A hotel chain needs a delivery robot that carries towels, meals and parcels from the front desk to guests' doors, because night staff are few and every errand leaves the desk empty. Guests unload it themselves. The load must stay locked in until it reaches them, and a spilt drink must not reach the electrics.

The robot shares corridors and lifts with guests, runs on carpet and polished stone, and turns on the spot inside a lift car. It calls the lifts by 433 MHz radio. It charges at docks that are already installed, for 24 V robots at 6 A. Their sprung contacts stand on the centre line, 101 and 129 mm above the floor, with an infrared beacon at 76 mm. It needs an emergency stop to ISO 13850, and staff must be able to push a stopped robot aside.

The chain buys 2,000 a year by tender, at a middle price. The maker builds service machines from sheet metal and mouldings, has no welders, and assembles by hand.

| Target | Limit |
|---|---|
| Payload | 10 kg |
| Largest parcel | 240 wide, 180 deep, 210 mm high |
| Loading edge | 550 to 700 mm above the floor |
| Size | within a 560 mm circle, 1,100 mm high |
| Empty mass, for two people to lift | 65 kg |
| Speed on the level | at least 1.0 m/s |
| Running time | 8 h at 80 W on average |
| Ramps | 8 degrees, and held there without power |
| Step at a lift, from its stopping tolerance | 10 mm |
| Emergency stop at full speed | within 0.6 m |
| Shut load space | withstands a 100 N pull |
| Closing force on a hand | at most 80 N |

# The design

**What a laden run asks**

At the brief's limits the robot weighs 65 kg plus 10 kg of load. An 8 degree ramp then asks for 75 × 9.81 × sin 8° = 102 N at the floor. Carpet adds perhaps 20 N. The other hard cases are a 10 mm lift step, a stop at full speed, and a guest who pulls at the shut door.

**Turning inside a lift car**

Two driven wheels on the middle line let a round body turn within its own outline. Driven wheels 140 mm further back would need only two casters, but the body would sweep 2 × (250 + 140) = 780 mm, against 560 allowed. So the axle stays central, with two casters ahead and two behind.

The battery lies low at the front, with the driver and computer behind it. The bay stands above them, with its sill at 620 mm. Its floor takes a parcel 240 mm wide and about 200 deep, and about 238 mm is clear between the sill and the light under the roof.

**Wheels that rise and fall apart**

With every wheel on a rigid base, the driven pair would hang in the air at the foot of a ramp. A fixed nose wheel hangs 4 mm clear of the floor, 200 mm ahead of the axle, and the rear casters touch 160 behind it. At 8 degrees the gap is (200 × tan 8° − 4) × 160/360 = 10.7 mm. I give the wheels 18 mm of droop and 15 of bump.

One cross-beam for both wheels would steady the body in roll, but an object under one tyre would then lift the other. Each wheel therefore has its own aluminium slider, on two 12 mm rods with four ball bushings. Four springs of 54 N and about 94 N of the carriages' own weight put 310 N on the tyres.

The tyre stands 49 mm outside the rods. If the whole laden 638 N falls on one tyre, the moment is 31 N m. Over two rods and 35.5 mm between bushings that is 440 N on each, against a static rating of about 510. That margin is thin, and shocks have still to be worked in.

**Torque up the ramp, brakes on it**

With 165 mm tyres, 102 N is 4.2 N m per wheel, or about 5 with carpet. Hub motors rated at 5.5 N m, 14 at peak, do this without a gearbox. At 139 rpm they give 1.2 m/s. The fixed C45 axle is 16 mm across where it is clamped, with 13.9 mm flats and an 8 mm bore for the leads. In the one-tyre case it bears about 90 MPa at the clamp's edge.

A direct drive rolls freely when unpowered, so each wheel gets a spring-applied brake of 6 N m. Together they hold 2 × 6 / 0.0825 = 145 N. A release button lifts them while it is held, so that staff can push the robot.

**A door that stays inside the outline**

A side-hinged leaf of this width, 2 × 196 × sin 51° = 305 mm, would swing into the corridor and the guest. Instead, one curved polycarbonate leaf turns 97 degrees about the body's axis, inside the shell. Two half leaves would turn less, but need a second drive and leave a joint in the middle. The leaf hangs from a steel carrier on two bearings, and three rollers guide its lower edge.

A worm gearmotor of 0.4 N m drives it through 18:108 teeth. A 100 N pull at 196 mm is 19.6 N m, which would put 3.3 N m on that motor. A friction clutch on the pinion therefore slips at 0.7 N m, or 4.2 N m at the door, which still clears the motor's 0.4. Set to 1 N m, it would let the door press 6 / 0.079 = 76 N on a hand at the inner end of the leaf's flat top, only 5% under the limit. The clutch alone would let 21 N open the bay, so a sprung bolt locks the carrier at 42.5 mm radius. It takes (19.6 − 4.2) / 0.0425 = 362 N, or 461 without the clutch's help, and is rated at 1,000.

**A frame without welds**

The bottom plate is 7.94 mm steel. It is the datum for wheels, casters and posts, and puts about 8 kg low down. Above it stand a steel top plate, a riser and decks on slotted aluminium posts. Plates and large brackets are laser-cut and bent, which needs no dies at 2,000 a year. Pressed-in nuts replace welded ones where sheet is too thin to tap. Two small angles are different: one bracket shape serves six places, 12,000 a year, and the deck angle four, so both are stamped.

**Shells by the thousand**

Thermoformed shells would need cheaper tools, but every one would be trimmed and have its bosses bonded on. I choose injection-moulded ABS, mostly 3 mm thick with drafted walls. Cap and fascia are PC-ABS. Both skirt halves come from one mould, and a blank closes the charging openings at the rear.

**A stop that works wherever it is pushed**

A small button is easily missed, so a red flap about 140 mm wide covers it, on a yellow ground. The flap's hinge is 84 mm below the button. With a button that latches at 15 N, a push at the top takes about 13 N. At the lowest point it takes 15 × 84 / 41 = 31 N. One contact drops the drive relay, and the other disables the driver and lets the brakes fall in.

**Power, senses and leads**

A 24 V, 30 Ah pack holds 720 Wh. Computer, wheel driver, lidar, depth camera, sonars, screen and lift radio are bought. Two boards are made here, for the base and for the door. Motor leads leave through the hollow axles, with slack for the suspension. The trunk rises through the riser and along a front post, clear of the door. A gutter under the sill leads spills through a tube to the floor.

**Putting it together and opening it again**

Casters, posts and carriages go on the bottom plate. The bench-built wheels are clamped in from below. Shelves, top plate, battery and wired skirts follow, then the upper frame, liner, roof and door. The shells go on last. The side strips pull off by hand to reach the seam screws. The price of the closed skin is that a battery change means removing the front shell, the lidar and the front skirt.

**Against the brief**

None of the three changes called for below is in the model that follows, and it can't be released without them.

- Payload and parcel: met, 10 kg, as in the sums above, and about 240 × 200 × 238 mm against 240 × 180 × 210.
- Loading edge: met, 620 mm, between 550 and 700.
- Size: met, 504 mm across the seam links and 975 high, within 560 and 1,100.
- Mass: met, about 55 kg by the sum of the parts, of 65 allowed, before the plates grow.
- Speed: met, 1.2 m/s against 1.0.
- Running time: 720 / 80 = 9 h from a full new pack. The 8 h take 89% of it, so its loss with age has to be worked out; the average draw is to be tested.
- Ramp: the motors' 5.5 N m against 5 and the brakes' 145 N against 102 are enough. At the foot the springs extend 11 mm and leave about 242 N on the tyres, so the laden 89 N needs a friction of 0.37. Grip is to be tested, and decides the springs' preload.
- Lift step: to be tested. The driven wheels need a friction of 39.4 / 72.5 = 0.54 at the edge and about 6 N m, so wet stone may defeat them. Before release it must be worked out whether a run-up is enough or the tyres must grow, also for the rear casters, which meet the whole step.
- Emergency stop: 145 N on 65 kg gives 0.32 m from 1.2 m/s, and a 0.1 s lag adds 0.12. Keeping within 0.6 m takes a friction of 1.5 × 65 / 310 = 0.31. To be tested, also on wet stone.
- Shut door: the lock holds by the sums above; an outward pull on the leaf's edge is to be tested.
- Closing force: to be tested. The clutch's 4.2 N m give 21 N at the leaf's wall and 4.2 / 0.079 = 53 N at the inner end of its flat top, so the setting may drift up by half before a hand feels 80 N.
- Pushing it aside: missed with a flat battery; otherwise to be tested, since one hand must hold the release button behind the flap.
- Docks: met, with contacts at 101 and 129 mm and the receiver at 76; the charging circuit is fused at 7.5 A for their 6.
- Lift radio: fitted; to be tested with the chain's lifts.
- Spills: to be tested, above all at the four screws through the liner's floor.
- ISO 13850: missed on height, otherwise to be tested. The stop is only 446 mm up, at the rear, against the standard's 0.6 to 1.7 m, so a second button, in series, must go on the cap. Its room between screen, speakers and door drive has to be worked out, and so has the way of its four leads up from the service panel.
- Price: not costed; parts and moulds must be priced before the tender.

Some weak spots remain. Separate suspension makes the body soft in roll. I estimate that a side push at 0.9 m starts to lean it at about 30 N and tips it at about 80 N when empty. A hard stop nods it forward onto the nose wheel, by an estimated 7 degrees on a ramp. It must not topple onto a guest, so wheels with their sliders, casters and nose wheel must move outward, and the steel plates and skirt grow with them, into the 28 mm that the 560 mm circle leaves all round. Whether it also needs an anti-roll bar has to be worked out and tested. With a flat battery the door stays locked, and the braked robot moves only when tipped back on its rear casters. Both brakes must therefore get one common hand release, which whoever pushes can hold from outside and which lets them fall in again when let go. How it follows the two sprung carriages, and where it comes out through the shell, has to be worked out.

design.py (build123d, millimetres) builds the pieces and their assembly, and ends with product, the parts list, where each made piece names the folder of its shop programs. Its other words: bodies: what moves as one, the first standing still; joins: how the copies of a body hold; joints: a tree, each at 0 in the pose drawn; stops: copies that meet at the end of a range; couples: gears, screws, belts and cables; followers: pushed along until they touch; rolls: how it runs on the floor; springs: their two ends; order: each copy with the way it comes from, and how far; show: about six seconds of the product at work; along: threaded on before the wire is fixed; carries: the load of its use; yearly: how many are made in a year; spec: the ratings, loads, sizes and flows of such a product; drives: what moves each axis; tools: tool points with their payload; harnesses: wires and cables with their ends, holds and runs, cut to length. Part 1 of 5:

FILE: design.py
"""Hotel room-service robot: two hub wheels, four casters, one bay behind a turning door. The sensor side faces -y."""
import math
from functools import cache

from build123d import *


SIDES = (1, -1)  # left, right


def sin(degrees):
    return math.sin(math.radians(degrees))


def cos(degrees):
    return math.cos(math.radians(degrees))


def tan(degrees):
    return math.tan(math.radians(degrees))


def from_front(r, angle):
    """A point of the plan, so many degrees from the front toward the left."""
    return (r * sin(angle), -r * cos(angle))


def from_rear(r, angle):
    return from_front(r, 180 - angle)


def grid(dx, dy, x=0, y=0):
    return [(x + i * dx / 2, y + j * dy / 2) for i in SIDES for j in SIDES]


UP = (Align.CENTER, Align.CENTER, Align.MIN)
DOWN = (Align.CENTER, Align.CENTER, Align.MAX)
CLEAR = {3: 3.4, 4: 4.5, 5: 5.5, 6: 6.6, 8: 9}  # ISO 273 medium
PILOT, INSERT_D, INSERT_L = 2.3, 5.7, 8  # cored holes for 2.9 mm thread-forming screws and M4 heat-set inserts
INSERT_KNURL, INSERT_BOSS = 6.2, 10
RING_PRESS = 0.02  # a bearing's outer ring in its N7 seat
CLINCH_HOLE, CLINCH_BODY = {3: 4.2, 4: 5.4, 5: 6.4}, {3: (6.3, 1.5), 4: (7.9, 2), 5: (8.7, 2)}  # self-clinching nuts, for sheet that is thinner than its screw
THIN, SHEET, DECK_T, HEAVY, PLATE_T, BASE_T = 1.52, 2.28, 3.04, 3.42, 4.76, 7.94  # stock gauges
BEND_R = {THIN: 2, SHEET: 3, HEAVY: 4}

# Skin
WALL, SEAM, DRAFT = 3, 0.6, 1
SKIRT_ARC = [(237, 30), (250, 145), (245, 212)]  # radius, height
BAND_R, RING_Z0, RING_Z1, LEDGE_FALL = 233, 212, 236.5, 2
BODY_R, FOOT_R, FOOT_Z, WAIST_Z = 210, 241, 237.5, 580
PANEL_R, SILL_Z = 202, 620
HEAD_R, BROW_Y, FASCIA_Z = 203, 218, 700
RIM_Z, RIM_TILT = 887, 11  # the plane on which the cap sits
CROWN_Z, CROWN_TILT, CROWN_R, CAP_EDGE_R = 939, 12, 3500, 7
BACK_LINE = [(252, 298), (224, 349), (201, 400), (186, 440), (163, 520), (148, 620), (140, 740), (134, 830), (122, 950)]  # y, z of the band round the door
NECKLINE = [(0, 723), (11, 726), (22, 738), (32, 766), (42, 824), (50, 861), (57, 882), (64, 891), (70, 889), (76, 884), (83, 880), (90, 879), (97, 880)]  # degrees from the front, height
SHOULDER = [(84, 882), (90, 879), (100, 872), (110, 865), (118, 859), (124, 852), (128, 836), (131, 800), (136, 740)]
LEDGE_RISE = 1.1  # the ledge climbs so much for each mm inward
SLOT_Z, SLOT_H, SLOT_R, SLOT_APEX_Y, SLOT_ANGLE = 280, 35, 11, -191, 37.5
LIDAR_Y, LIDAR_D, LIDAR_L, LIDAR_HOLES = -168, 70, 88, 50
SCAN_Y, SCAN_D = -188, 46  # the scanning head stands at the point of the V, and sees 248 degrees
SLOT_SCREW_X, SLOT_SCREW_Y = 195, -21
REAR_SCREW_X, REAR_SCREW_Y, REAR_SCREW_Z = 125, 182, 266
STRIP_W, STRIP_Z0, STRIP_Z1, STRIP_T = 38, 410, 776, 2
STRIP_PEGS, PEG_D, PEG_L, GROMMET = (435, 570, 730), 3.3, 6, (3, 6, 9)  # heights; the grommet's bore, groove and flanges
BATTEN_X, BATTEN_W, SEAM_SCREW_Y = 206, 34, 10
SEAM_SCREW_Z = {"front": (595, 670, 750), "rear": (595,), "cheek": (670, 750)}
LAP_T, LAP_H, LAP_R, LAP_CORNER = 2, 12, BODY_R - WALL - 0.1, (148, 24)  # a cheek's lap inside the rear shell
LIP_H, LIP_R, LIP_CORNER, CAP_RIBS = 6, HEAD_R - WALL - 0.4, (160, 92), (52, 65)  # its lip inside the cap
LINK_W, LINK_Z, LINK_PITCH, HANGER_X = 22, 125, 68, 226
SKIRT_SONAR_Z, SKIRT_SONAR_D, DOCK_EYE_Y, DOCK_EYE_Z, DOCK_EYE_D = 163, 18, -246, 76, 8
CONTACT_Z, CONTACT_W, CONTACT_H, CONTACT_R, CONTACT_L, CONTACT_THREAD = (129, 101), 28.575, 7.938, 3, 15, 9.5
CARRIER_Y, CARRIER_SCREW_X, CARRIER_SCREW_Z = -236, 27, 115
CONTACT_FIXINGS, LUG_SLEEVE = [(s * 10, 0) for s in SIDES], (8, 4.3, 6)
UPPER_TAB_R, UPPER_TABS, LOWER_TAB_R, LOWER_TABS = 219, (-45, 45), 229, (-17, 17)
RING_LEAD_X, RING_LEAD_Z, SOCKET_HOLE_D = 30, 223, 12
WINDOW_Y, WINDOW_Z, WINDOW_W, WINDOW_H, ROOF_SLOPE = -183, 893, 112, 11, 35
RECESS_TOP_W, RECESS_LOW_W, RECESS_Z0, RECESS_Z1, RECESS_Y = 178, 138, 808, 916, -149
ROOF_SCREW_X, ROOF_SCREW_UP = 53, 19
PORT_X, PORT_PITCH, PORT_Z, PORT_D, SONAR_Y = 32, 26, 788, 16, -190
SCREEN_Y, SCREEN_Z, SCREEN_TILT = -95, 964, 7
BEZEL, SCREEN_WINDOW, SCREEN = (212, 142), (164, 96), (178, 110, 7)
STRAP_X, STRAP_Y, GASKET_T = 72, (-164, -29.5), 1
SPEAKER_X, SPEAKER_Y, SPEAKER_Z, SPEAKER_D, GRILLE_PITCH = 150, -64, 937, 45, 6
DIMPLE_X, DIMPLE_Y, DIMPLE_REACH, DIMPLE_D, DIMPLE_DEPTH = (128, 178), (-122, -12), 184, 1.6, 0.8  # blind holes carry the grille's pattern on
MIC_Y, MIC_R = 42, 40
NOTCH = [(0, 120), (95, 88), (153, 136)]  # tip of the cap's tongue, corner, jamb
BEZEL_BLEND, NOTCH_EDGE_R, RECESS_EDGE_R = 8, 4, 3
CAP_LEGS = [(s * x, y, length) for x, y, length in ((163, 8, 20), (140, -108, 45)) for s in SIDES]
FLAP = [(53, 464), (71, 442), (0, 403)]
SERVICE_Y, STOP_Z, STOP_HEAD_D, STOP_HEAD_TOP, STOP_TRAVEL, KEEPER_T = 166, 446, 30, 21, 4, 1
MAGNET, MAGNET_BOSS_D, MAGNET_Y, FLAP_POST_X, FLAP_POST_Z = (8, 3), 11.4, SERVICE_Y + STOP_HEAD_TOP + KEEPER_T, 56, 444
FLAP_POST_GAP = STOP_TRAVEL + 2.5  # to the service panel: the button's stroke, and room for the flap to twist under a push at one tip
NAIL_GAP = 2  # along the flap's top edge
SURROUND, SURROUND_RISE, SURROUND_T = (1, 11), 8, 0.25  # the stop's yellow ground: its edges from the flap's, the outer one raised to stay on the U-panel
ARM_W, ARM_T, ARM_R, ARM_TOP, ARM_SEAT_Y, ARM_SCREWS, KNUCKLE_D = 45, 3, 45, 432, 191, grid(30, 12, y=421), 10  # the flap's gooseneck
HINGE_Y, HINGE_Z = math.sqrt((PANEL_R - WALL) ** 2 - ARM_W ** 2 / 4) - ARM_T / 2, 362  # at FLAP_OPEN the arm lies against the inside of the shell
HINGE_PLAY, HINGE_PIN_L, HINGE_PIN_DEPTH, HINGE_FOOT_Z, HINGE_SCREW_X = 0.2, 16, 13, 340, 11
FLAP_OPEN, FLAP_PRESS = 90, round(math.degrees(STOP_TRAVEL / (STOP_Z + MAGNET_BOSS_D / 2 - HINGE_Z)), 2)
DOOR_R, DOOR_Z0, DOOR_Z1, DOOR_SHOULDER, DOOR_LIP_R, DOOR_HALF, DOOR_TRAVEL = 196, 585, 886, 36, 79, 51, 97
DOOR_DRAFT, DOOR_SCREW_R, DOOR_SCREWS = 0.6, 90, (-16, 0, 16)

# Levels of the frame
BASE_TOP, POST_L, RISER_H, FRAME_POST_L, BAY_Z, HEAD_GAP = 85, 143, 78, 548, 526, 30
BASE_Z = BASE_TOP - BASE_T
TOP_Z = BASE_TOP + POST_L
TOP_TOP = TOP_Z + PLATE_T
LOWER_Z = TOP_TOP + RISER_H
LOWER_TOP = LOWER_Z + DECK_T
BAY_TOP = BAY_Z + DECK_T
ROOF_Z = LOWER_TOP + FRAME_POST_L
ROOF_TOP = ROOF_Z + DECK_T
HEAD_Z = ROOF_TOP + HEAD_GAP
HEAD_TOP = HEAD_Z + DECK_T

# Chassis
BASE_R, TOP_R, LOWER_R, BAY_R, ROOF_R = 238, 228, 200, 196, 182
POST_D, POSTS = 19.05, grid(360, 224) + [(s * 138, -162) for s in SIDES]  # the battery slides out between them to the front, the shelves to the rear
CASTERS = [(s * x, y) for s in SIDES for x, y in ((108, 140), (100, -148))]  # they take pitch and roll, and each swings 3 clear of the skirt
CASTER_HOLES, CASTER_D, CASTER_TRAIL, CASTER_PLATE_T = 46, 63, 20, 3
NOSE_Y, NOSE_D, NOSE_H, NOSE_HOLES = -200, 50, 73, grid(36, 20)  # a fixed wheel that hangs 4 clear: it splits a sill into two steps, and catches a nod in a hard stop
NOSE_AXLE_Z = BASE_Z - NOSE_H + NOSE_D / 2
BATTERY, BATTERY_Y, PAD, PAD_SQUEEZE, PAD_PLAY = (240, 130, 90), -100, (72, 120, 3), 0.8, 0.5  # it slides in freely; the front stop then presses it into its rear pad
GUARD_W, GUARD_Y, GUARD_FOOT = 74, -113, 20
GUARD_H = BATTERY[2] + 2 * PAD[2] + PAD_PLAY + THIN
GUARD_HOLES = grid(BATTERY[0] + 28, 50)
ROUTER, ROUTER_HOLES = (100, 70, 26), [(s * 56, 0) for s in SIDES]
SHELF, SHELF_Y, SHELF_GAPS, SHELF_HOLES, UNIT_HOLES = (200, 115), 105, (8, 44), grid(182, 84, y=-5), grid(156, 56)
SHELF_Z = (BASE_TOP + SHELF_GAPS[0], BASE_TOP + sum(SHELF_GAPS) + THIN)
DRIVER, COMPUTER, FLANGE_T = (144, 96, 31), (144, 106, 42), 2
BRACKET_W, BRACKET_H, BRACKET_FOOT, BRACKET_HOLES = 24, 55, 35, (15, 27)
HANGER_HOLES = (172, 211)
LIDAR_SCREWS = grid(94, 50, y=LIDAR_Y + 8)
RISER_W, RISER_L, RISER_Y, RISER_FOOT = 200, 220, 30, 24
RISER_FEET, RISER_TOPS, TRUNK_WINDOW = grid(230, 190, y=RISER_Y), grid(160, 190, y=RISER_Y), (124, 170)
BASE_BOARD, BASE_BOARD_Y, DOOR_BOARD, DOOR_BOARD_Y, BOARD_T, BOARD_LIFT = (190, 116), 90, (120, 62), -146, 1.6, 8
BASE_BOARD_HOLES, DOOR_BOARD_HOLES = grid(180, 106) + [(0, s * 53) for s in SIDES], grid(110, 52)

# Wheels and suspension. Along a wheel's axis 0 is the middle of the tyre, and plus is outward.
WHEEL_X, WHEEL_D, TYRE_W = 190, 165, 44
AXLE_Z = WHEEL_D / 2
WHEEL_BEARING, BEARING_AT = (17, 22.8, 35, 10), (11, -26)  # 6003: bore, inner ring, outside, width
AXLE_SEAT, END_FLOAT = 16.99, 0.2  # g6: the axle stands, so the inner rings slide on it
AXLE_STEPS = [(AXLE_SEAT, 21.5), (22.04, BEARING_AT[0] - END_FLOAT), (25, 0), (22, -14), (AXLE_SEAT, -16), (16, -32.5)]  # each diameter, and where it starts
AXLE_END, AXLE_FLATS, FLATS_FROM, AXLE_BORE, LEAD_SLOT, LEAD_SLOT_W = -81, 13.9, -32.8, 8, (-9.5, -5.5), 6.35
RIM_R, DRUM_R, MAGNET_R, HUB_BOSS_R, HUB_SCREW_R, SEAL_D = 75, 68, 64, 21.5, 71.5, 28
DRUM_FACE, DRUM_FLANGE, MAGNET_SEAT, DRUM_DISC, HUB_WALL, COVER_END, CAST_FILLET = -22, -17, 13, 18, 3.5, -31.5, 1
HUB_SCREWS = [from_front(HUB_SCREW_R, a) for a in range(0, 360, 60)]
ENCODER_AT, ENCODER_SCREWS = -14, [(s * 9, -30) for s in SIDES]
KEY, KEY_L, KEY_AT, KEY_FLOOR, KEYWAY_W = 4, 8, 5.5, 8.5, 3.97  # DIN 6885 A, tight in the axle
BRAKE_D, BRAKE_FACE, BRAKE_BACK, BRAKE_HEX = 84, -26.5, -49, 41  # its disc slides on a hexagon of the hub cover, and its body sits on the axle's flats
BRAKE_FLATS = 14.06  # across its bore, for a 16 axle with 14 flats; the clearance comes off the axle
SLIDER_X, SLIDER_Z, SLIDER, UPPER_BLOCK_H = 141, 108, (31.75, 146, 63.5), 12.7
SLIDER_TOP, UPPER_BLOCK_Z = SLIDER_Z + SLIDER[2], TOP_Z - UPPER_BLOCK_H
ROD_D, ROD_Y, BUSH_D, BUSH_BORE, BUSH_L = 11.99, 56, 19, 12.02, 28  # 12 h6 in KH1228 ball bushings, which run freely under the roll moment
DROOP, BUMP, STOP_D = 18, 15, 22  # the foot and the crest of a 10 degree ramp each take 14
ROD_L, RODS = UPPER_BLOCK_Z - BASE_TOP, grid(2 * SLIDER_X, 2 * ROD_Y)
DROOP_RING_L, BUMP_STOP_L = SLIDER_Z - BASE_TOP - DROOP, UPPER_BLOCK_Z - SLIDER_TOP - BUMP
SPRING_D, SPRING_WIRE, SPRING_COILS, SPRING_FREE, SPRING_L = 30, 2.2, 7, 78, UPPER_BLOCK_Z - SLIDER_TOP  # 1.6 N/mm, 54 N each: 310 N on the tyres, and 220 at the foot of a ramp
CLAMP_X, CLAMP_W, CLAMP_GAP, CLAMP_SCREW_Y = 125, 54, 1, 17.5
DOWELS, DOWEL_D, DOWEL_L, DOWEL_DEPTH, DOWEL_DRILL, DOWEL_HOLE = [(10, s * 22) for s in SIDES], 4, 26, 8, 3.8, 3.98  # ISO 2338, through clamp, beam and slider; they set the wheel's toe
BEAM_T, BEAM_W, BEAM_SCREWS = 9.53, 20, [(8, s * 7) for s in SIDES]  # screws and dowels are given from the middle of the clamp
BEAM_TAIL, BEAM_TIE, TIE_NOTCH_D = 82, 59, 5  # inward from the clamp: the beam's end, which the brake's lead has risen clear of, and that lead's tie
NOTCH_W, RELIEF_W, RELIEF_DEPTH, RELIEF_R = 72, 66, 17.5, 8  # under each slider: a seat for the beam, and room for the brake
CLAMP_H = SLIDER_Z - AXLE_Z - CLAMP_GAP / 2
END_THREAD, SHORT_THREAD = 15, 13  # depth of the threads in the ends of posts and rods

# Upper frame and bay
FRAME_POST, FRAME_POSTS = 20, [(s * x, y) for x, y in ((112, -122), (162, 48)) for s in SIDES]
ANGLE_LEG, ANGLE_HOLE = 26, 16
BATTEN_KNEE, BATTEN_LEDGE, BATTEN_FOOT, BATTEN_HOLES = 852, (154, 181), 28, [(187, s * 9) for s in SIDES]
LINER_X, LINER_Y, LINER_R, SILL_R, LINER_CORNER, LINER_SCREWS, MAT_T = 139, -102, 167, 188, 40, grid(180, 160, y=20), 2
LINER_TOP, LINER_LEAN = ROOF_Z - 2, 4.5  # the liner ends clear of the roof deck, and its open edges lean in with the door
TONGUE, TONGUE_H, TONGUE_TAPER, TONGUE_SLOT = (2.6, 20), 7, 3, (4, 25, 1)  # a tongue on each side wall of the liner floats in the roof deck
TONGUES = [(s * (LINER_X - WALL / 2 + (LINER_TOP - BAY_TOP) * tan(DRAFT)), 85) for s in SIDES]
TRUNK_HOLE, TRUNK_HOLE_D, LOWER_EDGE_Y, ROOF_EDGE_Y = (-84, -128), 28, -140, -133
BAY_WINDOW, BAY_WINDOWS = (72, 84, 12), grid(90, 100, y=20)
ANTENNAS, RADIO_AT, RADIO, RADIO_HOLES = [(s * 162, -72) for s in SIDES], (135, -30), (50, 70, 22), [(s * 31, 0) for s in SIDES]
SERVICE_W, SERVICE_FOOT, SERVICE_SCREWS = 180, 28, [(s * 76, SERVICE_Y - 17) for s in SIDES]
BUTTON_D, BUTTON_DEPTH, ANTENNA_STUD = 16, 28, 12
BUTTONS = {"Stop button": (0, STOP_Z), "Power switch": (32, 440), "Release button": (-32, 440), "Service port": (0, 419)}
BAY_LIGHT, BAY_LIGHT_Y, BAY_LIGHT_LEAD_X = (200, 10, 4), -25, -92
GUTTER_R, GUTTER_H, GUTTER_T, GUTTER_HALF = (171.5, 197), 25, 2, 57
DRAIN_AT, DRAIN_D, DRAIN_BORE, DRAIN_HOLE, DRAIN_L, SPIGOT_L = from_rear(184, 53), 12, 10, 13, BAY_TOP - BASE_Z, 12

# Door drive
DOOR_BEARING, PIVOT_BASE, PIVOT_D = (12, 17.1, 28, 8), (15.5, 3), 11.99  # 6001
PIVOT_L, PIVOT_WASHER = HEAD_GAP + 2.6, (18, 6.4, 1.6)  # the pin's end is a spigot in the head plate
PIVOT_SEAT, MOTOR_SEAT = 12, 10  # H7, reamed in one jig: with the gear's fit, the mesh holds within 0.15 of its 0.25 root clearance
CARRIER_Z = DOOR_Z1 - WALL - PLATE_T
HUB_D, HUB_FLANGE, HUB_TOP, HUB_LIP_D = 36, (56, 6), 22, 24
GEAR_SCREWS = [from_rear(23, a) for a in (0, 120, 240)]
CARRIER_R, CARRIER_HALF = 100, 24
MODULE, GEAR_TEETH, PINION_TEETH, GEAR_W, PINION_W, PINION_BORE, BACKLASH = 1, 108, 18, 7, 10, 10, 0.15
PINION_X = -MODULE * (GEAR_TEETH + PINION_TEETH) / 2
GEAR_Z = CARRIER_Z + PLATE_T
PINION_Z = GEAR_Z - 2  # the clutch plate passes under the door gear while the head plate is still off its spigot
MOTOR_SHAFT_D, SHAFT_FLAT, SHAFT_THREAD, MOTOR_HOLES = 6, 2.5, 8, grid(33, 18, x=-7.5)  # the flat is given from the axis
LINING, CLUTCH_PLATE_D, CLUTCH_PLAY = (15.5, 10.2, 1), 21, 0.2  # the slip clutch's linings: outside, bore, thickness
CLUTCH_FLANGE, CLUTCH_L, STEM_D, JOURNAL_D, STEM_FLATS, STEM_PITCH, STEM_THREAD, STEM_FLATS_L = (15.5, 1.5), 22, 10, 9.96, 8.5, 0.75, 7, 9.2
DISC_SPRING, DISC_SPRING_H, CLUTCH_NUT = (20, 10.2, 0.5), 1.0, (16, 5, STEM_D)  # DIN 2093 C 20, 1.15 high when free; the nut sets the slip to 0.7 N m, so that the door presses at most 53 N on a hand
CLUTCH_Z, CLUTCH_PLATE_Z = PINION_Z + PINION_W + LINING[2] + CLUTCH_FLANGE[1] - CLUTCH_L, PINION_Z - LINING[2] - THIN
SHAFT_WASHER = (9, 3.2, 0.8)
LOCK, LOCK_R, LOCK_ANGLE, LOCK_HOLES = (22, 40, 26), 57, 225, [(s * 22, 20) for s in SIDES]  # its face stands just outside the door gear
LOCK_PIPS, LOCK_PIP_D, LOCK_PIP_H = [(0, 8), (0, 32)], 4.2, 2
BOLT_W, BOLT_TIP_R, BOLT_STROKE, BOLT_PLAY = 8, 40, 6, 1  # the bolt reaches under the gear, 5 deep into the carrier's notch
HEAD_SPACERS, SPACER_D = [(-125, -60), (25, -88), (-115, 38)], 12.7
END_SWITCH_R, END_SWITCHES = 86, (-17, DOOR_TRAVEL + 17)
BUFFERS = [from_rear(68, a) for a in (-CARRIER_HALF - 5, DOOR_TRAVEL + CARRIER_HALF + 5)]
ARC_Z, ARC_H, ARC_HALF, ARC_R = 587, 16, 50, DOOR_R - WALL - 0.2 - THIN
ROLLER_D, ROLLER_H, ROLLER_Z, ROLLER_PIN_D, ROLLER_POST_D = 20, 10, 590, 8, 12.7
ROLLER_FOOT = BAY_TOP + GUTTER_T
ROLLER_POST_L = ROLLER_Z - ROLLER_FOOT + ROLLER_H + 0.3
ROLLERS = [from_rear(ARC_R - ROLLER_D / 2 - 0.3, a) for a in (-35, 35, 105)]

CABLE_WAYS = [(0, -24, 150, 92), (0, 171, 140, 34), (84, -150, 26, 40)]  # in the top plate: middle, width, length
COMB_FINGERS, COMB_FINGER_W, COMB_W, COMB_H, COMB_FOOT, COMB_HOLES = (-52, -26, 0, 26, 52), 6, 114, 30, 20, [(14, s * 39) for s in SIDES]
TIE_MOUNT = (19, 4.5)  # side, height

# Sockets of the bought units: plug, middle of the mouth and the way out, in the unit's own frame
MOUTHS = {"RJ45": (11.9, 6.9, 13), "USB-A": (13, 6, 12), "USB-C": (9, 3.4, 6.5), "SMA": (6.4, 6.4, 4), "pluggable 5.08 2": (10.6, 15.4, 8), "pluggable 5.08 3": (15.7, 15.4, 8),
          "JST XH 2": (7.7, 6.1, 5), "JST XH 3": (10.2, 6.1, 5), "JST XH 5": (15.2, 6.1, 5), "XT60": (16, 8.7, 8), "JST XH 7": (20.2, 6.1, 5), "JST PH 2": (6.2, 4.9, 4.5), "JST PH 4": (10.2, 4.9, 4.5), "JST PH 6": (14.2, 4.9, 4.5)}
FRONT, BACK, LEFT, RIGHT, ABOVE, BELOW = (0, -1, 0), (0, 1, 0), (1, 0, 0), (-1, 0, 0), (0, 0, 1), (0, 0, -1)
SOCKETS = {
    "Wheel driver": {"left phases": ("pluggable 5.08 3", (14, -48, 12), FRONT), "left encoder": ("JST XH 7", (40, -48, 12), FRONT),
                     "right phases": ("pluggable 5.08 3", (-14, -48, 12), FRONT), "right encoder": ("JST XH 7", (-40, -48, 12), FRONT),
                     "power": ("XT60", (50, 48, 12), BACK), "can": ("JST XH 5", (24, 48, 12), BACK)},
    "Computer": {"lidar": ("RJ45", (34, -53, 24), FRONT), "router": ("RJ45", (10, -53, 24), FRONT), "service": ("USB-A", (-12, -53, 24), FRONT),
                 "screen": ("USB-A", (-33, -53, 24), FRONT), "camera": ("USB-A", (-54, -53, 24), FRONT),
                 "power": ("pluggable 5.08 2", (-32, 53, 20), BACK), "can": ("JST XH 3", (-8, 53, 20), BACK)},
    "Router": {"lan": ("RJ45", (10, 35, 13), BACK), "power": ("JST XH 2", (-12, 35, 13), BACK), "left aerial": ("SMA", (40, 35, 13), BACK), "right aerial": ("SMA", (-40, 35, 13), BACK)},
    "Lidar": {"lan": ("RJ45", (16, LIDAR_L / 2, 11), BACK), "power": ("JST XH 2", (-18, LIDAR_L / 2, 11), BACK)},
    "Lift radio": {"serial": ("JST PH 4", (0, 35, 12), BACK)},
    "Depth camera": {"usb": ("USB-C", (-57, 0, 15), RIGHT)},
    "Touchscreen": {"usb": ("USB-C", (-60, -20, -8), RIGHT), "power": ("JST XH 2", (-60, -4, -8), RIGHT), "speakers": ("JST PH 4", (22, 35, -7), BACK), "microphones": ("JST PH 4", (0, 35, -7), BACK)},
    "Microphone array": {"usb": ("JST PH 4", (0, -32, -5), FRONT)},
    "Fascia sonar": {"signal": ("JST PH 4", (-PORT_PITCH / 2, 8, 0), BACK)},
    "Skirt sonar": {"signal": ("JST PH 4", (0, 18, 0), BACK)},
    "Light strip": {"lead": ("JST PH 2", (RING_LEAD_X, -226, RING_LEAD_Z), BACK)},
    "Bay light": {"lead": ("JST PH 2", (BAY_LIGHT_LEAD_X, 0, 5), ABOVE)},
    "Door motor": {"lead": ("JST PH 6", (-73, -13, 12.5), FRONT)},
}


def facing_front(y):
    """An upright plane that looks forward; its sketch has x and height."""
    return Plane.XZ.offset(-y)


RIM = Plane((0, 0, RIM_Z), (1, 0, 0), (0, sin(RIM_TILT), cos(RIM_TILT)))
CROWN = Plane((0, 0, CROWN_Z), (1, 0, 0), (0, sin(CROWN_TILT), cos(CROWN_TILT)))
BEZEL_TOP = Plane((0, SCREEN_Y, SCREEN_Z), (1, 0, 0), (0, sin(SCREEN_TILT), cos(SCREEN_TILT)))
SCREEN_BACK = BEZEL_TOP.offset(-WALL - GASKET_T - SCREEN[2])
RECESS_ROOF = Plane((0, WINDOW_Y, WINDOW_Z), (1, 0, 0), (0, sin(ROOF_SLOPE), cos(ROOF_SLOPE)))
ROOF_SCREWS = [RECESS_ROOF.from_local_coords((s * ROOF_SCREW_X, -ROOF_SCREW_UP)) for s in SIDES]
STRAP_KNEES = [SCREEN_BACK.from_local_coords((0, s * (SCREEN[1] / 2 + 1))) for s in (-1, 1)]


# ---------------------------------------------------------------- bodies that the shells are cut from

def peg(start, way, d, length, draft=DRAFT):
    """A drafted round boss or core pin, d across at its start."""
    return Solid.make_cone(d / 2, d / 2 + length * tan(draft), length, Plane(start, z_dir=way))


def rod(start, way, d, length):
    return Solid.make_cylinder(d / 2, length, Plane(start, z_dir=way))


def skin_r(z, inset=0):
    """The body's skin, so far inward: one concave arc from the light ring to the waist, then straight."""
    flare = FOOT_R - BODY_R
    arc_r = ((WAIST_Z - FOOT_Z) ** 2 + flare ** 2) / (2 * flare) + inset
    return BODY_R - inset + arc_r - math.sqrt(arc_r ** 2 - max(WAIST_Z - z, 0) ** 2)


@cache
def waisted_body(inset=0, bore=0, z0=FOOT_Z, z1=960):
    r, foot = BODY_R - inset, (skin_r(z0, inset), z0)
    with BuildPart() as body:
        with BuildSketch(Plane.XZ):
            with BuildLine():
                Polyline(foot, (bore, z0), (bore, z1), (r, z1), (r, WAIST_Z))
                TangentArc((r, WAIST_Z), foot, tangent=(0, -1))
            make_face()
        revolve(axis=Axis.Z)
    return body.part


def under_ledge(body, line, inset=0):
    """What lies under the sloping ledge that runs along a line on the skin."""
    rails = []
    for r in (BODY_R + 3, BODY_R - 14):
        shift = (BODY_R - r) * LEDGE_RISE - inset * math.hypot(1, LEDGE_RISE)
        points = []
        for k, (angle, z) in enumerate(line):
            (a0, z0), (a1, z1) = line[max(k - 1, 0)], line[min(k + 1, len(line) - 1)]
            along = Vector(math.radians(a1 - a0) * BODY_R, z1 - z0).normalized()
            points.append(Vector(*from_front(r, angle - math.degrees(shift * along.Y / BODY_R)), z + shift * along.X))
        rails.append(Edge.make_spline(points, parameters=[angle for angle, _ in line]))
    halves = body.split(Face.make_surface_from_curves(*rails), Keep.ALL)
    return min(halves, key=lambda half: half.center().Z)


@cache
def collared_body(inset=0):
    """The front of the body as a thick ring, up to the neckline."""
    ring = waisted_body(inset, BODY_R - 11 - inset / 2, FOOT_Z - inset * 20).split(facing_front(1 + inset), Keep.TOP)
    return under_ledge(ring, [(-a, z) for a, z in NECKLINE[:0:-1]] + NECKLINE, inset)


def head_outline(plane, side, front, back, patches=1):
    """An oval on a sloping plane that has these half sizes in plan."""
    stretch = 1 / plane.z_dir.Z
    points = [(side * sin(a), stretch * (back if cos(a) > 0 else front) * cos(a)) for a in range(0, 360, 15)]
    oval = Edge.make_spline([plane.from_local_coords(p) for p in points], periodic=True, parameters=list(range(25)))
    return Wire([oval.trim(k / patches, (k + 1) / patches) for k in range(patches)] if patches > 1 else [oval])


@cache
def head_body(inset=0):
    """The fascia's surface: round at the chin, leaning forward to the brow."""
    r, past = HEAD_R - inset, 20
    brow = BROW_Y + past * (BROW_Y - HEAD_R) / (RIM_Z + BROW_Y * tan(RIM_TILT) - FASCIA_Z) - inset
    return Solid.make_loft([head_outline(Plane.XY.offset(FASCIA_Z - inset), r, r, r), head_outline(RIM.offset(past + inset), r, brow, r)], ruled=True)


@cache
def behind_band(inset=0):
    """All that lies behind the sloping band round the door and the U-panel."""
    line = Edge.make_spline([Vector(p) for p in BACK_LINE])
    points = [line.position_at(k / 12) + line.tangent_at(k / 12).rotate(Axis.Z, 90) * inset for k in range(13)]
    with BuildPart() as room:
        with BuildSketch(Plane.YZ):
            with BuildLine():
                Spline(*points)
                Polyline(points[-1], (300, points[-1].Y), (300, points[0].Y), points[0])
            make_face()
        extrude(amount=300, both=True)
    return room.part


@cache
def lidar_slot(grow=0):
    """Two round-ended, drafted grooves that meet in a V; the lidar stands in its point."""
    half, reach = SLOT_H / 2 + grow, 130
    with BuildPart() as slot:
        with BuildSketch(Plane((0, SLOT_APEX_Y, SLOT_Z), (sin(SLOT_ANGLE), -cos(SLOT_ANGLE), 0), (-cos(SLOT_ANGLE), -sin(SLOT_ANGLE), 0))) as section:
            Polygon((-grow, -half), (reach, -half - reach * tan(1.5)), (reach, half + reach * tan(1.5)), (-grow, half), align=None)
            fillet(section.vertices().group_by(Axis.X)[0], SLOT_R + grow)
        extrude(amount=360, both=True)
        split(bisect_by=Plane.YZ)
        mirror(about=Plane.YZ)
    return slot.part


@cache
def lidar_notch():
    with BuildPart() as notch:
        with BuildSketch(Plane.XY.offset(SLOT_Z - SLOT_H / 2 - 10)) as plan:
            front, half = LIDAR_Y - LIDAR_L / 2 - 1, LIDAR_D / 2 + 1
            Polygon((-half, front), (half, front), (half + 2, front + 110), (-half - 2, front + 110), align=None)
            fillet(plan.vertices().group_by(Axis.Y)[0], 7)
        extrude(amount=SLOT_H + 8)
    return notch.part


@cache
def camera_recess(grow=0):
    """A pocket with a sloping roof, a scooped back wall and sides that close in downward and inward."""
    roof = lambda y: (y, WINDOW_Z - (y - WINDOW_Y) * tan(ROOF_SLOPE))
    lip, mouth_y = (-197, RECESS_Z0 + 9), -235
    with BuildPart() as recess:
        with BuildSketch(Plane.YZ) as section:
            with BuildLine():
                Polyline(lip, (mouth_y, lip[1] - 30), roof(mouth_y), roof(RECESS_Y))
                RadiusArc(roof(RECESS_Y), lip, 75)
            make_face()
            fillet(section.vertices().sort_by(Axis.X)[-2:], 8)
            if grow:
                offset(amount=grow, kind=Kind.INTERSECTION)
        extrude(amount=120, both=True)
        for y, spread in ((mouth_y - 5, 4), (RECESS_Y + 10, -7)):
            with BuildSketch(facing_front(y)):
                top, low = RECESS_TOP_W / 2 + spread + grow, RECESS_LOW_W / 2 + spread + grow
                more = (top - low) * 40 / (RECESS_Z1 - RECESS_Z0)
                Polygon((more - low, RECESS_Z0 - 40), (low - more, RECESS_Z0 - 40), (top + more, RECESS_Z1 + 40), (-top - more, RECESS_Z1 + 40), align=None)
        loft(ruled=True, mode=Mode.INTERSECT)
        fillet([e for e in recess.edges() if abs(e.center().X) > 1 and e.center().Y > mouth_y + 1], 6 + grow)
    return recess.part


@cache
def rear_body(inset=0):
    """The lower back: the waisted skin, cut by the band, with the U-panel standing in it."""
    z0, z1 = FOOT_Z - inset * 20, SILL_Z + inset * 20
    with BuildPart() as body:
        add(waisted_body(inset, 0, z0, z1))
        add(behind_band(inset), mode=Mode.SUBTRACT)
        add(rod((0, 0, z0), (0, 0, 1), 2 * (PANEL_R - inset), z1 - z0))
    return body.part


@cache
def cheek_body(inset=0):
    """The upper back on the left of the door, with the shoulder's ledge."""
    z0 = SILL_Z + SEAM - inset * 20
    quarter = Solid.make_box(300, 300, 330 + inset * 20, Plane((0, SEAM / 2 - inset, z0)))
    with BuildPart() as body:
        add(under_ledge((waisted_body(inset, BODY_R - 11) & quarter) - behind_band(-1), SHOULDER, inset))
        add(rod((0, 0, z0), (0, 0, 1), 2 * (HEAD_R - inset), 400) & quarter)
        add(behind_band(inset), mode=Mode.SUBTRACT)
    return body.part


def seam_pad(side, way, z):
    """A flat seat for the batten, inside a shell at its seam."""
    seat = [(BATTEN_X + (BATTEN_W / 2 - y) * tan(0.6), y) for y in (SEAM / 2, 22)]
    with BuildPart() as pad:
        with BuildSketch(Plane.XY.offset(z)):
            Polygon(*[(side * x, way * y) for x, y in seat + [(BATTEN_X + 2.4, y) for _, y in seat[::-1]]], align=None)
        extrude(amount=7, both=True)
    return pad.part


SEAM_HEAD_X = BODY_R - 0.5  # the countersunk heads lie just under the side strip


def seam_hole(side, way, z):
    """Countersunk for ISO 10642 M3."""
    head = Vector(side * SEAM_HEAD_X, way * SEAM_SCREW_Y, z)
    inward = Vector(-side, 0, 0)
    return rod(head, inward, CLEAR[3], 8) + Solid.make_cone(4.36, 1, 3.36, Plane(head - inward, z_dir=inward))


def grommet_notches(sides=SIDES):
    """Half a stepped hole in each shell's edge, for the grommets that hold the side strips."""
    _, groove, flange = GROMMET
    return [rod((s * (skin_r(z) - 5), 0, z), (s, 0, 0), groove, 8) + rod((s * (skin_r(z) - 1), 0, z), (s, 0, 0), flange + 0.4, 4) for s in sides for z in STRIP_PEGS]


def lap(r0, r1, corner, low, high):
    """A piece of a ring, outward of a corner in the plan and between two planes."""
    ring = tube(2 * r1, 2 * r0, RIM_Z) & Solid.make_box(100, 200, RIM_Z, Plane(corner))
    return ring.split(low).split(high, Keep.BOTTOM)


def hoop_rib(z, r, middle, half_angle):
    """A level stiffening rib inside a shell whose inner radius is r there."""
    with BuildPart() as rib:
        with BuildSketch(Plane.XZ.rotated((0, 0, middle - half_angle))):
            Polygon((r + 1.5, z - 1), (r + 1.5, z + 1), (r - 6, z + 0.65), (r - 6, z - 0.65), align=None)
        revolve(axis=Axis.Z, revolution_arc=2 * half_angle)
    return rib.part


def flap_outline(grow=0):
    (x0, z0), (x1, z1), low = FLAP
    with BuildSketch() as outline:
        with BuildLine():
            Polyline((-x1, z1), (-x0, z0), (x0, z0), (x1, z1))
            ThreePointArc((x1, z1), low, (-x1, z1))
        make_face()
        fillet(outline.vertices().group_by(Axis.Y)[-1], 14)
        fillet([v for v in outline.vertices() if abs(v.X) > x1 - 1], 4)
        if grow:
            offset(amount=grow)
    return outline.sketch


def notch_outline(grow=0):
    """The cap's cut-out over the door, in plan."""
    tip, (x0, y0), (x1, y1) = NOTCH
    far = (2 * x1 - x0, 2 * y1 - y0)
    with BuildSketch() as outline:
        with BuildLine():
            ThreePointArc((-x0, y0), tip, (x0, y0))
            Polyline((x0, y0), far, (far[0], 260), (-far[0], 260), (-far[0], far[1]), (-x0, y0))
        make_face()
        fillet(outline.vertices().group_by(Axis.Y)[0], 14)
        if grow:
            offset(amount=grow, kind=Kind.INTERSECTION)
    return outline.sketch


@cache
def door_body(inset=0):
    """The drum that the door is a sector of: upright wall, round shoulder, flat top."""
    with BuildPart() as body:
        with BuildSketch(Plane.XZ) as section:
            Polygon((0, DOOR_Z0 - inset), (DOOR_R - inset, DOOR_Z0 - inset), (DOOR_R - inset - (DOOR_Z1 - DOOR_Z0) * tan(DOOR_DRAFT), DOOR_Z1 - inset), (0, DOOR_Z1 - inset), align=None)
            fillet(section.vertices().group_by(Axis.Y)[-1].sort_by(Axis.X)[-1], DOOR_SHOULDER - inset)
        revolve(axis=Axis.Z)
    return body.part


def notch_body(grow=0):
    with BuildPart() as notch:
        for z, lean in ((820, -3), (940, 2)):
            with BuildSketch(Plane.XY.offset(z)):
                add(notch_outline(grow + lean))
        loft(ruled=True)
    return notch.part


def notch_round():
    """What the rounding of the notch's edge takes off the crown."""
    with BuildPart() as corner:
        with Locations((0, -50, 825)):
            Box(2 * BODY_R, 2 * BODY_R, 200, align=UP)
        with Locations(CROWN.offset(-CROWN_R)):
            Sphere(CROWN_R + 0.2, rotation=(0, 90, 0), mode=Mode.INTERSECT)
        add(notch_body(-0.2), mode=Mode.SUBTRACT)
        edge = [e for e in corner.faces().filter_by(GeomType.SPHERE).edges() if 0 < e.center().Y < NOTCH[2][1] and abs(e.center().X) < NOTCH[2][0]]
        add(corner.part.fillet(NOTCH_EDGE_R, edge), mode=Mode.SUBTRACT)
    return corner.part


@cache
def cap_body(inset=0):
    """The crowned lid with its brow, the raised screen bezel and the notch for the door."""
    r, brow = HEAD_R - inset, BROW_Y - inset * 1.06
    with BuildPart() as body:
        sections = [(-10, r + 0.4, brow + 4), (65, r - 2.6, brow - 21)]  # height over the rim, half width, reach to the front
        add(Solid.make_loft([head_outline(Plane(RIM.origin + (0, 0, up), RIM.x_dir, RIM.z_dir), side, front, side, 12) for up, side, front in sections], ruled=True))
        with Locations(CROWN.offset(-CROWN_R)):
            Sphere(CROWN_R - inset, rotation=(0, 90, 0), mode=Mode.INTERSECT)
        fillet(body.faces().filter_by(GeomType.SPHERE).edges(), CAP_EDGE_R - inset)
        for drop in (inset, 30 + inset):
            with BuildSketch(BEZEL_TOP.offset(-drop)):
                grow = drop * 0.6 - inset * 1.17
                RectangleRounded(BEZEL[0] + 2 * grow, BEZEL[1] + 2 * grow, 16 + grow)
        bezel = loft(ruled=True, mode=Mode.PRIVATE)
        add(bezel.fillet(5 - inset, bezel.faces().sort_by(Axis.Z)[-1].edges()).split(CROWN.offset(-9 - inset)))
        with BuildSketch(Plane.YZ) as profile:  # the back rolls down to the door
            corner = (NOTCH[2][1] - 6, CROWN_Z - 31)
            Polygon((-260, 800), (corner[0] + 6, 800), corner, (-260, corner[1] + 130), align=None)
            fillet(profile.vertices().sort_by_distance(corner)[0], 30)
            if inset:
                offset(amount=-inset)
        extrude(amount=220, both=True, mode=Mode.INTERSECT)
        add(notch_body(inset), mode=Mode.SUBTRACT)
        if not inset:
            fillet(body.faces().filter_by(GeomType.SPHERE)[0].inner_wires()[0].edges(), BEZEL_BLEND)
            add(notch_round(), mode=Mode.SUBTRACT)
    return body.part


def hexagon_field(pitch, rings):
    return [(pitch * (i + j / 2), pitch * j * sin(60)) for i in range(-rings, rings + 1) for j in range(-rings, rings + 1) if abs(i + j) <= rings]


MIC_HOLES = [(y, x) for x, y in hexagon_field(MIC_R, 1)]
SOUND_HOLES = [(x, MIC_Y + y * cos(CROWN_TILT)) for x, y in MIC_HOLES] + [(s * SPEAKER_X + u, SPEAKER_Y + v) for s in SIDES for v, u in hexagon_field(GRILLE_PITCH, 3)]
DIMPLES = [(x, y) for v, u in hexagon_field(GRILLE_PITCH, 12) for x, y in [(SPEAKER_X + u, SPEAKER_Y + v)]
           if DIMPLE_X[0] < x < DIMPLE_X[1] and DIMPLE_Y[0] < y < DIMPLE_Y[1] and math.hypot(x, y) < DIMPLE_REACH and (x, y) not in SOUND_HOLES]


def crown_z(x, y):
    centre = CROWN.offset(-CROWN_R).origin
    return centre.Z + math.sqrt(CROWN_R ** 2 - x ** 2 - (y - centre.Y) ** 2)


@cache
def skirt_body(inset=0):
    """The barrel of the base, with the sunk band that carries the light strip."""
    (r0, z0), (r1, z1), (r2, z2) = SKIRT_ARC
    past, top = 20 * max(inset, 0), TOP_TOP + WALL
    with BuildPart() as body:
        with BuildSketch(Plane.XZ):
            with BuildLine():
                ledge = (r2 - inset * 0.85, z2 - inset)
                ThreePointArc((r0 - inset, z0), (r1 - inset, z1), ledge)
                Polyline(ledge, (BAND_R - inset, ledge[1] + LEDGE_FALL), (BAND_R - inset, top + past), (0, top + past), (0, z0 - past), (r0 - inset, z0 - past))
                if past:
                    Line((r0 - inset, z0 - past), (r0 - inset, z0))
            make_face()
        revolve(axis=Axis.Z)
    return body.part


# ---------------------------------------------------------------- shells and covers

TABS = ((TOP_TOP, UPPER_TAB_R, UPPER_TABS), (BASE_Z - WALL, LOWER_TAB_R, LOWER_TABS))
TAB_HOLES = [(*from_front(r, a), z) for z, r, angles in TABS for a in angles]

def make_skirt(drilled=True):
    with BuildPart() as skirt:
        add(skirt_body())
        add(skirt_body(WALL), mode=Mode.SUBTRACT)
        fillet(skirt.edges().filter_by(GeomType.CIRCLE).group_by(Axis.Z)[0].sort_by(SortBy.RADIUS)[-1], 1.2)
        chamfer(skirt.edges().filter_by(GeomType.CIRCLE).group_by(Axis.Z)[-1], 1.3)
        split(bisect_by=facing_front(-SEAM / 2))
        with BuildPart():  # tabs over the top plate and under the bottom plate, bosses for the contact carrier
            for x, y, z in TAB_HOLES:
                for ahead, wide, thick in ((-6, 12, WALL), (5, 13, WALL), (45, 16, WALL + 0.7)):
                    with BuildSketch(facing_front(y - ahead)):
                        with Locations((x, z + thick / 2 if z > BASE_Z else BASE_Z - thick / 2)):
                            Rectangle(wide, thick)
                loft(ruled=True)
            add([peg((s * CARRIER_SCREW_X, CARRIER_Y, CARRIER_SCREW_Z), (0, -1, 0), 6.5, 20) for s in SIDES])
            add(skirt_body(WALL / 3), mode=Mode.INTERSECT)
        add([rod((s * CARRIER_SCREW_X, CARRIER_Y, CARRIER_SCREW_Z), (0, -1, 0), PILOT, 8.5) for s in SIDES], mode=Mode.SUBTRACT)
        with BuildSketch(facing_front(-220)):
            with Locations((0, SKIRT_SONAR_Z)):
                Circle(SKIRT_SONAR_D / 2)
            with Locations(*[(0, z) for z in CONTACT_Z]):
                RectangleRounded(CONTACT_W + 0.8, CONTACT_H + 0.8, 3.4)
            with Locations((0, DOCK_EYE_Z)):
                Circle(DOCK_EYE_D / 2)
            with Locations((RING_LEAD_X, RING_LEAD_Z)):
                Circle(SOCKET_HOLE_D / 2)
        extrude(amount=40, mode=Mode.SUBTRACT)
        add([rod((-260, 0, LINK_Z + s * LINK_PITCH / 2), (1, 0, 0), 14, 520) for s in SIDES], mode=Mode.SUBTRACT)
        if drilled:
            add([rod(at, (0, 0, 1), CLEAR[4], WALL) for at in TAB_HOLES], mode=Mode.SUBTRACT)
    return skirt.part


def make_diffuser():
    r0, r1 = SKIRT_ARC[2][0], FOOT_R + 0.5
    seat = 2.5 * LEDGE_FALL / (r0 - BAND_R)  # the foot follows the slope of the skirt's ledge
    with BuildPart() as diffuser:
        with BuildSketch(Plane.XZ):
            Polygon((r0, RING_Z0), (r0, RING_Z0 + 2), (r1, RING_Z1), (BAND_R + 0.1, RING_Z1), (BAND_R + 0.1, RING_Z1 - 3), (r1 - 2.6, RING_Z1 - 3), (r0 - 2.5, RING_Z0 + seat), align=None)
        revolve(axis=Axis.Z)
        split(bisect_by=facing_front(-SEAM / 2))
    return diffuser.part


LINK_SEAT_X = 244  # where the link's screw heads bear


def make_seam_link():
    """Bridges the two skirt halves; its sleeves stand on the hanger."""
    ends = [LINK_Z + s * LINK_PITCH / 2 for s in SIDES]
    with BuildPart() as link:
        with BuildSketch(Plane.YZ.offset(HANGER_X)):
            with Locations((0, LINK_Z)):
                SlotCenterToCenter(LINK_PITCH, LINK_W, rotation=90)
        extrude(amount=40)
        add(skirt_body(), mode=Mode.SUBTRACT)
        add([peg((HANGER_X, 0, z), (1, 0, 0), 11.8, 30) for z in ends])
        add(skirt_body(-2), mode=Mode.INTERSECT)
        add([peg((LINK_SEAT_X, 0, z), (1, 0, 0), 8.6, 12) for z in ends], mode=Mode.SUBTRACT)
        add([peg((HANGER_X, 0, z), (1, 0, 0), CLEAR[4], 20, 0.6) for z in ends], mode=Mode.SUBTRACT)
    return link.part


def make_front_shell(drilled=True):
    screws = [(s * SLOT_SCREW_X, SLOT_SCREW_Y, SLOT_Z) for s in SIDES]
    seam_screws = [(s, -1, z) for s in SIDES for z in SEAM_SCREW_Z["front"]]
    with BuildPart() as shell:
        add(collared_body())
        add(rod((0, 0, FOOT_Z + 5), (0, 0, 1), 2 * HEAD_R, 80))
        with BuildPart(mode=Mode.SUBTRACT):
            add(collared_body(WALL))
            add(rod((0, 0, FOOT_Z), (0, 0, 1), 2 * HEAD_R + 2, 90))
            add(lidar_slot(WALL), mode=Mode.SUBTRACT)
            add([peg(at, (0, -1, 0), 14, 24) for at in screws], mode=Mode.SUBTRACT)
        split(bisect_by=facing_front(-SEAM / 2))
        add(head_body(-0.4), mode=Mode.SUBTRACT)
        add(lidar_slot(), mode=Mode.SUBTRACT)
        add(lidar_notch(), mode=Mode.SUBTRACT)
        add([peg((x, y - WALL, z), (0, -1, 0), 9, 30) for x, y, z in screws], mode=Mode.SUBTRACT)
        add([rod(at, (0, -1, 0), CLEAR[4], WALL) for at in screws], mode=Mode.SUBTRACT)
        add([hoop_rib(z, r, -90, 70) for z, r in ((380, 217.5), (470, 210.2), (560, 207.1), (640, 207))])
        add(grommet_notches(), mode=Mode.SUBTRACT)
        add([seam_pad(*at) for at in seam_screws])
        if drilled:
            add([seam_hole(*at) for at in seam_screws], mode=Mode.SUBTRACT)
    return shell.part


def make_rear_shell(drilled=True):
    screws = [(s * REAR_SCREW_X, REAR_SCREW_Y, REAR_SCREW_Z) for s in SIDES]
    seam_screws = [(s, 1, z) for s in SIDES for z in SEAM_SCREW_Z["rear"]]
    with BuildPart() as shell:
        add(rear_body())
        with BuildPart(mode=Mode.SUBTRACT):
            add(rear_body(WALL))
            add([peg(at, (0, 1, 0), INSERT_BOSS, 40, 0.6) for at in screws], mode=Mode.SUBTRACT)
        split(bisect_by=facing_front(SEAM / 2), keep=Keep.BOTTOM)
        add([rod(at, (0, 1, 0), INSERT_D, INSERT_L + 5) for at in screws], mode=Mode.SUBTRACT)
        with BuildSketch(facing_front(PANEL_R + 5)):
            add(flap_outline(SEAM))
        extrude(amount=35, mode=Mode.SUBTRACT)
        add(hoop_rib(335, 222.8, 90, 70))
        add(hoop_rib(DOOR_Z0 - 8, PANEL_R - WALL, 90, 38))  # stiffens the sill, and drips into the gutter
        add(grommet_notches(), mode=Mode.SUBTRACT)
        add([seam_pad(*at) for at in seam_screws])
        if drilled:
            add([seam_hole(*at) for at in seam_screws], mode=Mode.SUBTRACT)
    return shell.part


@cache
def make_left_cheek(drilled=True):
    seam_screws = [(1, 1, z) for z in SEAM_SCREW_Z["cheek"]]
    with BuildPart() as cheek:
        add(cheek_body())
        split(bisect_by=RIM.offset(-SEAM), keep=Keep.BOTTOM)
        add(cheek_body(WALL), mode=Mode.SUBTRACT)
        add(rod((0, 0, SILL_Z), (0, 0, 1), 2 * (HEAD_R - WALL), 300), mode=Mode.SUBTRACT)
        foot, top = Plane.XY.offset(SILL_Z + SEAM), RIM.offset(-SEAM)
        add([lap(LAP_R - LAP_T, LAP_R + 1, LAP_CORNER, foot, foot.offset(LAP_T)), lap(LAP_R - LAP_T, LAP_R, LAP_CORNER, foot.offset(-SEAM - LAP_H), foot)])
        add([lap(LIP_R - LAP_T, LIP_R + 1, LIP_CORNER, top.offset(-LAP_T), top), lap(LIP_R - LAP_T, LIP_R, LIP_CORNER, top, RIM.offset(LIP_H))])
        add(grommet_notches([1]), mode=Mode.SUBTRACT)
        add([seam_pad(*at) for at in seam_screws])
        if drilled:
            add([seam_hole(*at) for at in seam_screws], mode=Mode.SUBTRACT)
    return cheek.part


def make_right_cheek(drilled=True):
    with BuildPart() as cheek:
        add(make_left_cheek(drilled))
        mirror(about=Plane.YZ, mode=Mode.REPLACE)
    return cheek.part


def make_side_strip():
    with BuildPart() as strip:
        with BuildSketch(Plane.YZ.offset(BODY_R - 10)):
            with Locations((0, (STRIP_Z0 + STRIP_Z1) / 2)):
                SlotOverall(STRIP_Z1 - STRIP_Z0, STRIP_W, rotation=90)
        extrude(amount=30)
        add(waisted_body(-STRIP_T), mode=Mode.INTERSECT)
        add(waisted_body(-0.1), mode=Mode.SUBTRACT)
        add([peg((skin_r(z) - PEG_L, 0, z), LEFT, PEG_D, PEG_L + 0.8, 0.6) for z in STRIP_PEGS])
        chamfer([edge for tip in strip.faces().filter_by(Axis.X) for edge in tip.edges()], 0.6)
        add([peg((skin_r(z) - PEG_L, 0, z), LEFT, 1.6, PEG_L + 0.2, -0.6) for z in STRIP_PEGS], mode=Mode.SUBTRACT)
    return strip.part


def make_fascia(drilled=True):
    hem = [(BODY_R * sin(a) + 9 * sin(2 * a), z - 10) for a, z in NECKLINE[:6]] + [(190, 868)]  # tucked behind the neckline
    bosses = [(s * PORT_X, SONAR_Y, PORT_Z) for s in SIDES]
    with BuildPart() as fascia:
        add(head_body())
        add(camera_recess(), mode=Mode.SUBTRACT)
        fillet(fascia.faces().sort_by(SortBy.AREA)[-1].inner_wires()[0].edges(), RECESS_EDGE_R)
        with BuildPart(mode=Mode.SUBTRACT):
            add(head_body(WALL))
            add(camera_recess(WALL), mode=Mode.SUBTRACT)
            add([peg(at, (0, -1, 0), 6.2, 20) for at in bosses], mode=Mode.SUBTRACT)
        split(bisect_by=RIM.offset(-0.3), keep=Keep.BOTTOM)
        with BuildSketch(facing_front(-SEAM / 2)):
            with BuildLine():
                Spline(*[(-x, z) for x, z in hem[:0:-1]], *hem)
                Polyline(hem[-1], (230, hem[-1][1] + 4), (230, 960), (-230, 960), (-230, hem[-1][1] + 4), (-hem[-1][0], hem[-1][1]))
            make_face()
            with Locations((0, WINDOW_Z)):
                SlotOverall(WINDOW_W, WINDOW_H, mode=Mode.SUBTRACT)
            with Locations(*[(s * PORT_X + t * PORT_PITCH / 2, PORT_Z) for s in SIDES for t in SIDES]):
                Circle(PORT_D / 2 + 0.2, mode=Mode.SUBTRACT)
        extrude(amount=240, mode=Mode.INTERSECT)
        add([rod(at, (0, -1, 0), PILOT, 12) for at in bosses], mode=Mode.SUBTRACT)
        if drilled:
            add([rod(at, RECESS_ROOF.z_dir, CLEAR[3], WALL) for at in ROOF_SCREWS], mode=Mode.SUBTRACT)
    return fascia.part


def cap_rib(angle):
    """Runs down the wall and past the rim, inside the cheek."""
    deep, thick = 3.6, 1.5
    x, y = from_rear(LIP_R + 0.2 - deep, angle)
    tip = Plane((x, y, RIM_Z - y * tan(RIM_TILT) - LIP_H), (x, y, 0), ABOVE)
    with BuildPart() as rib:
        with BuildSketch(tip):
            Rectangle(2 * deep, thick, align=(Align.MIN, Align.CENTER))
        blade = extrude(amount=75, taper=-0.5, mode=Mode.PRIVATE)
        add(blade.split(RIM) & cap_body(WALL / 2))
        add(blade.split(RIM, Keep.BOTTOM).split(Plane(tip.from_local_coords((deep, 0)), z_dir=-tip.x_dir)))
    return rib.part


def make_cap():
    legs = [(x, y, HEAD_TOP + length) for x, y, length in CAP_LEGS]
    studs = [(s * STRAP_X, y, knee.Z) for s in SIDES for y, knee in zip(STRAP_Y, STRAP_KNEES)]
    speakers = [(s * SPEAKER_X, SPEAKER_Y, SPEAKER_Z) for s in SIDES]
    with BuildPart() as cap:
        add(cap_body())
        split(bisect_by=RIM)
        with BuildPart(mode=Mode.SUBTRACT):  # the room inside, less legs, screen bosses and speaker seats
            add(cap_body(WALL))
            add([peg(at, (0, 0, 1), INSERT_BOSS, 20) for at in legs], mode=Mode.SUBTRACT)
            add([peg(at, (0, 0, 1), 6.5, 20) for at in studs], mode=Mode.SUBTRACT)
            add([peg(at, (0, 0, 1), SPEAKER_D + 1, 25) - peg(at, (0, 0, 1), SPEAKER_D - 3, 25, -DRAFT) for at in speakers], mode=Mode.SUBTRACT)
        add([cap_rib(s * angle) for s in SIDES for angle in CAP_RIBS])
        add(door_body(-2.5), mode=Mode.SUBTRACT)
        add([rod(at, (0, 0, 1), INSERT_D, 11.5) for at in legs], mode=Mode.SUBTRACT)
        add([rod(at, (0, 0, 1), PILOT, 7.2) for at in studs], mode=Mode.SUBTRACT)
        with BuildSketch(Plane.XY.offset(SCREEN_Z)):
            with Locations((0, SCREEN_Y)):
                RectangleRounded(*SCREEN_WINDOW, 2)
        extrude(amount=10, both=True, mode=Mode.SUBTRACT)
        add([rod((x, y, CROWN_Z - y * tan(CROWN_TILT) - 9), (0, 0, 1), 2, 11) for x, y in SOUND_HOLES], mode=Mode.SUBTRACT)
        add([rod((s * x, y, crown_z(x, y) - DIMPLE_DEPTH), ABOVE, DIMPLE_D, 2) for s in SIDES for x, y in DIMPLES], mode=Mode.SUBTRACT)
    return cap.part


def make_door():
    with BuildPart() as door:
        with BuildSketch(Plane.XY.offset(DOOR_Z0)):
            Polygon((0, 0), from_rear(400, DOOR_HALF), from_rear(400, -DOOR_HALF), align=None)
        extrude(amount=DOOR_Z1 - DOOR_Z0, dir=ABOVE, taper=DOOR_DRAFT)
        add(door_body(), mode=Mode.INTERSECT)
        add([door_body(WALL), rod((0, 0, DOOR_Z1), BELOW, 2 * DOOR_LIP_R, WALL)], mode=Mode.SUBTRACT)
        add([rod((*from_rear(DOOR_SCREW_R, a), DOOR_Z1), BELOW, CLEAR[4], WALL) for a in DOOR_SCREWS], mode=Mode.SUBTRACT)
    return door.part
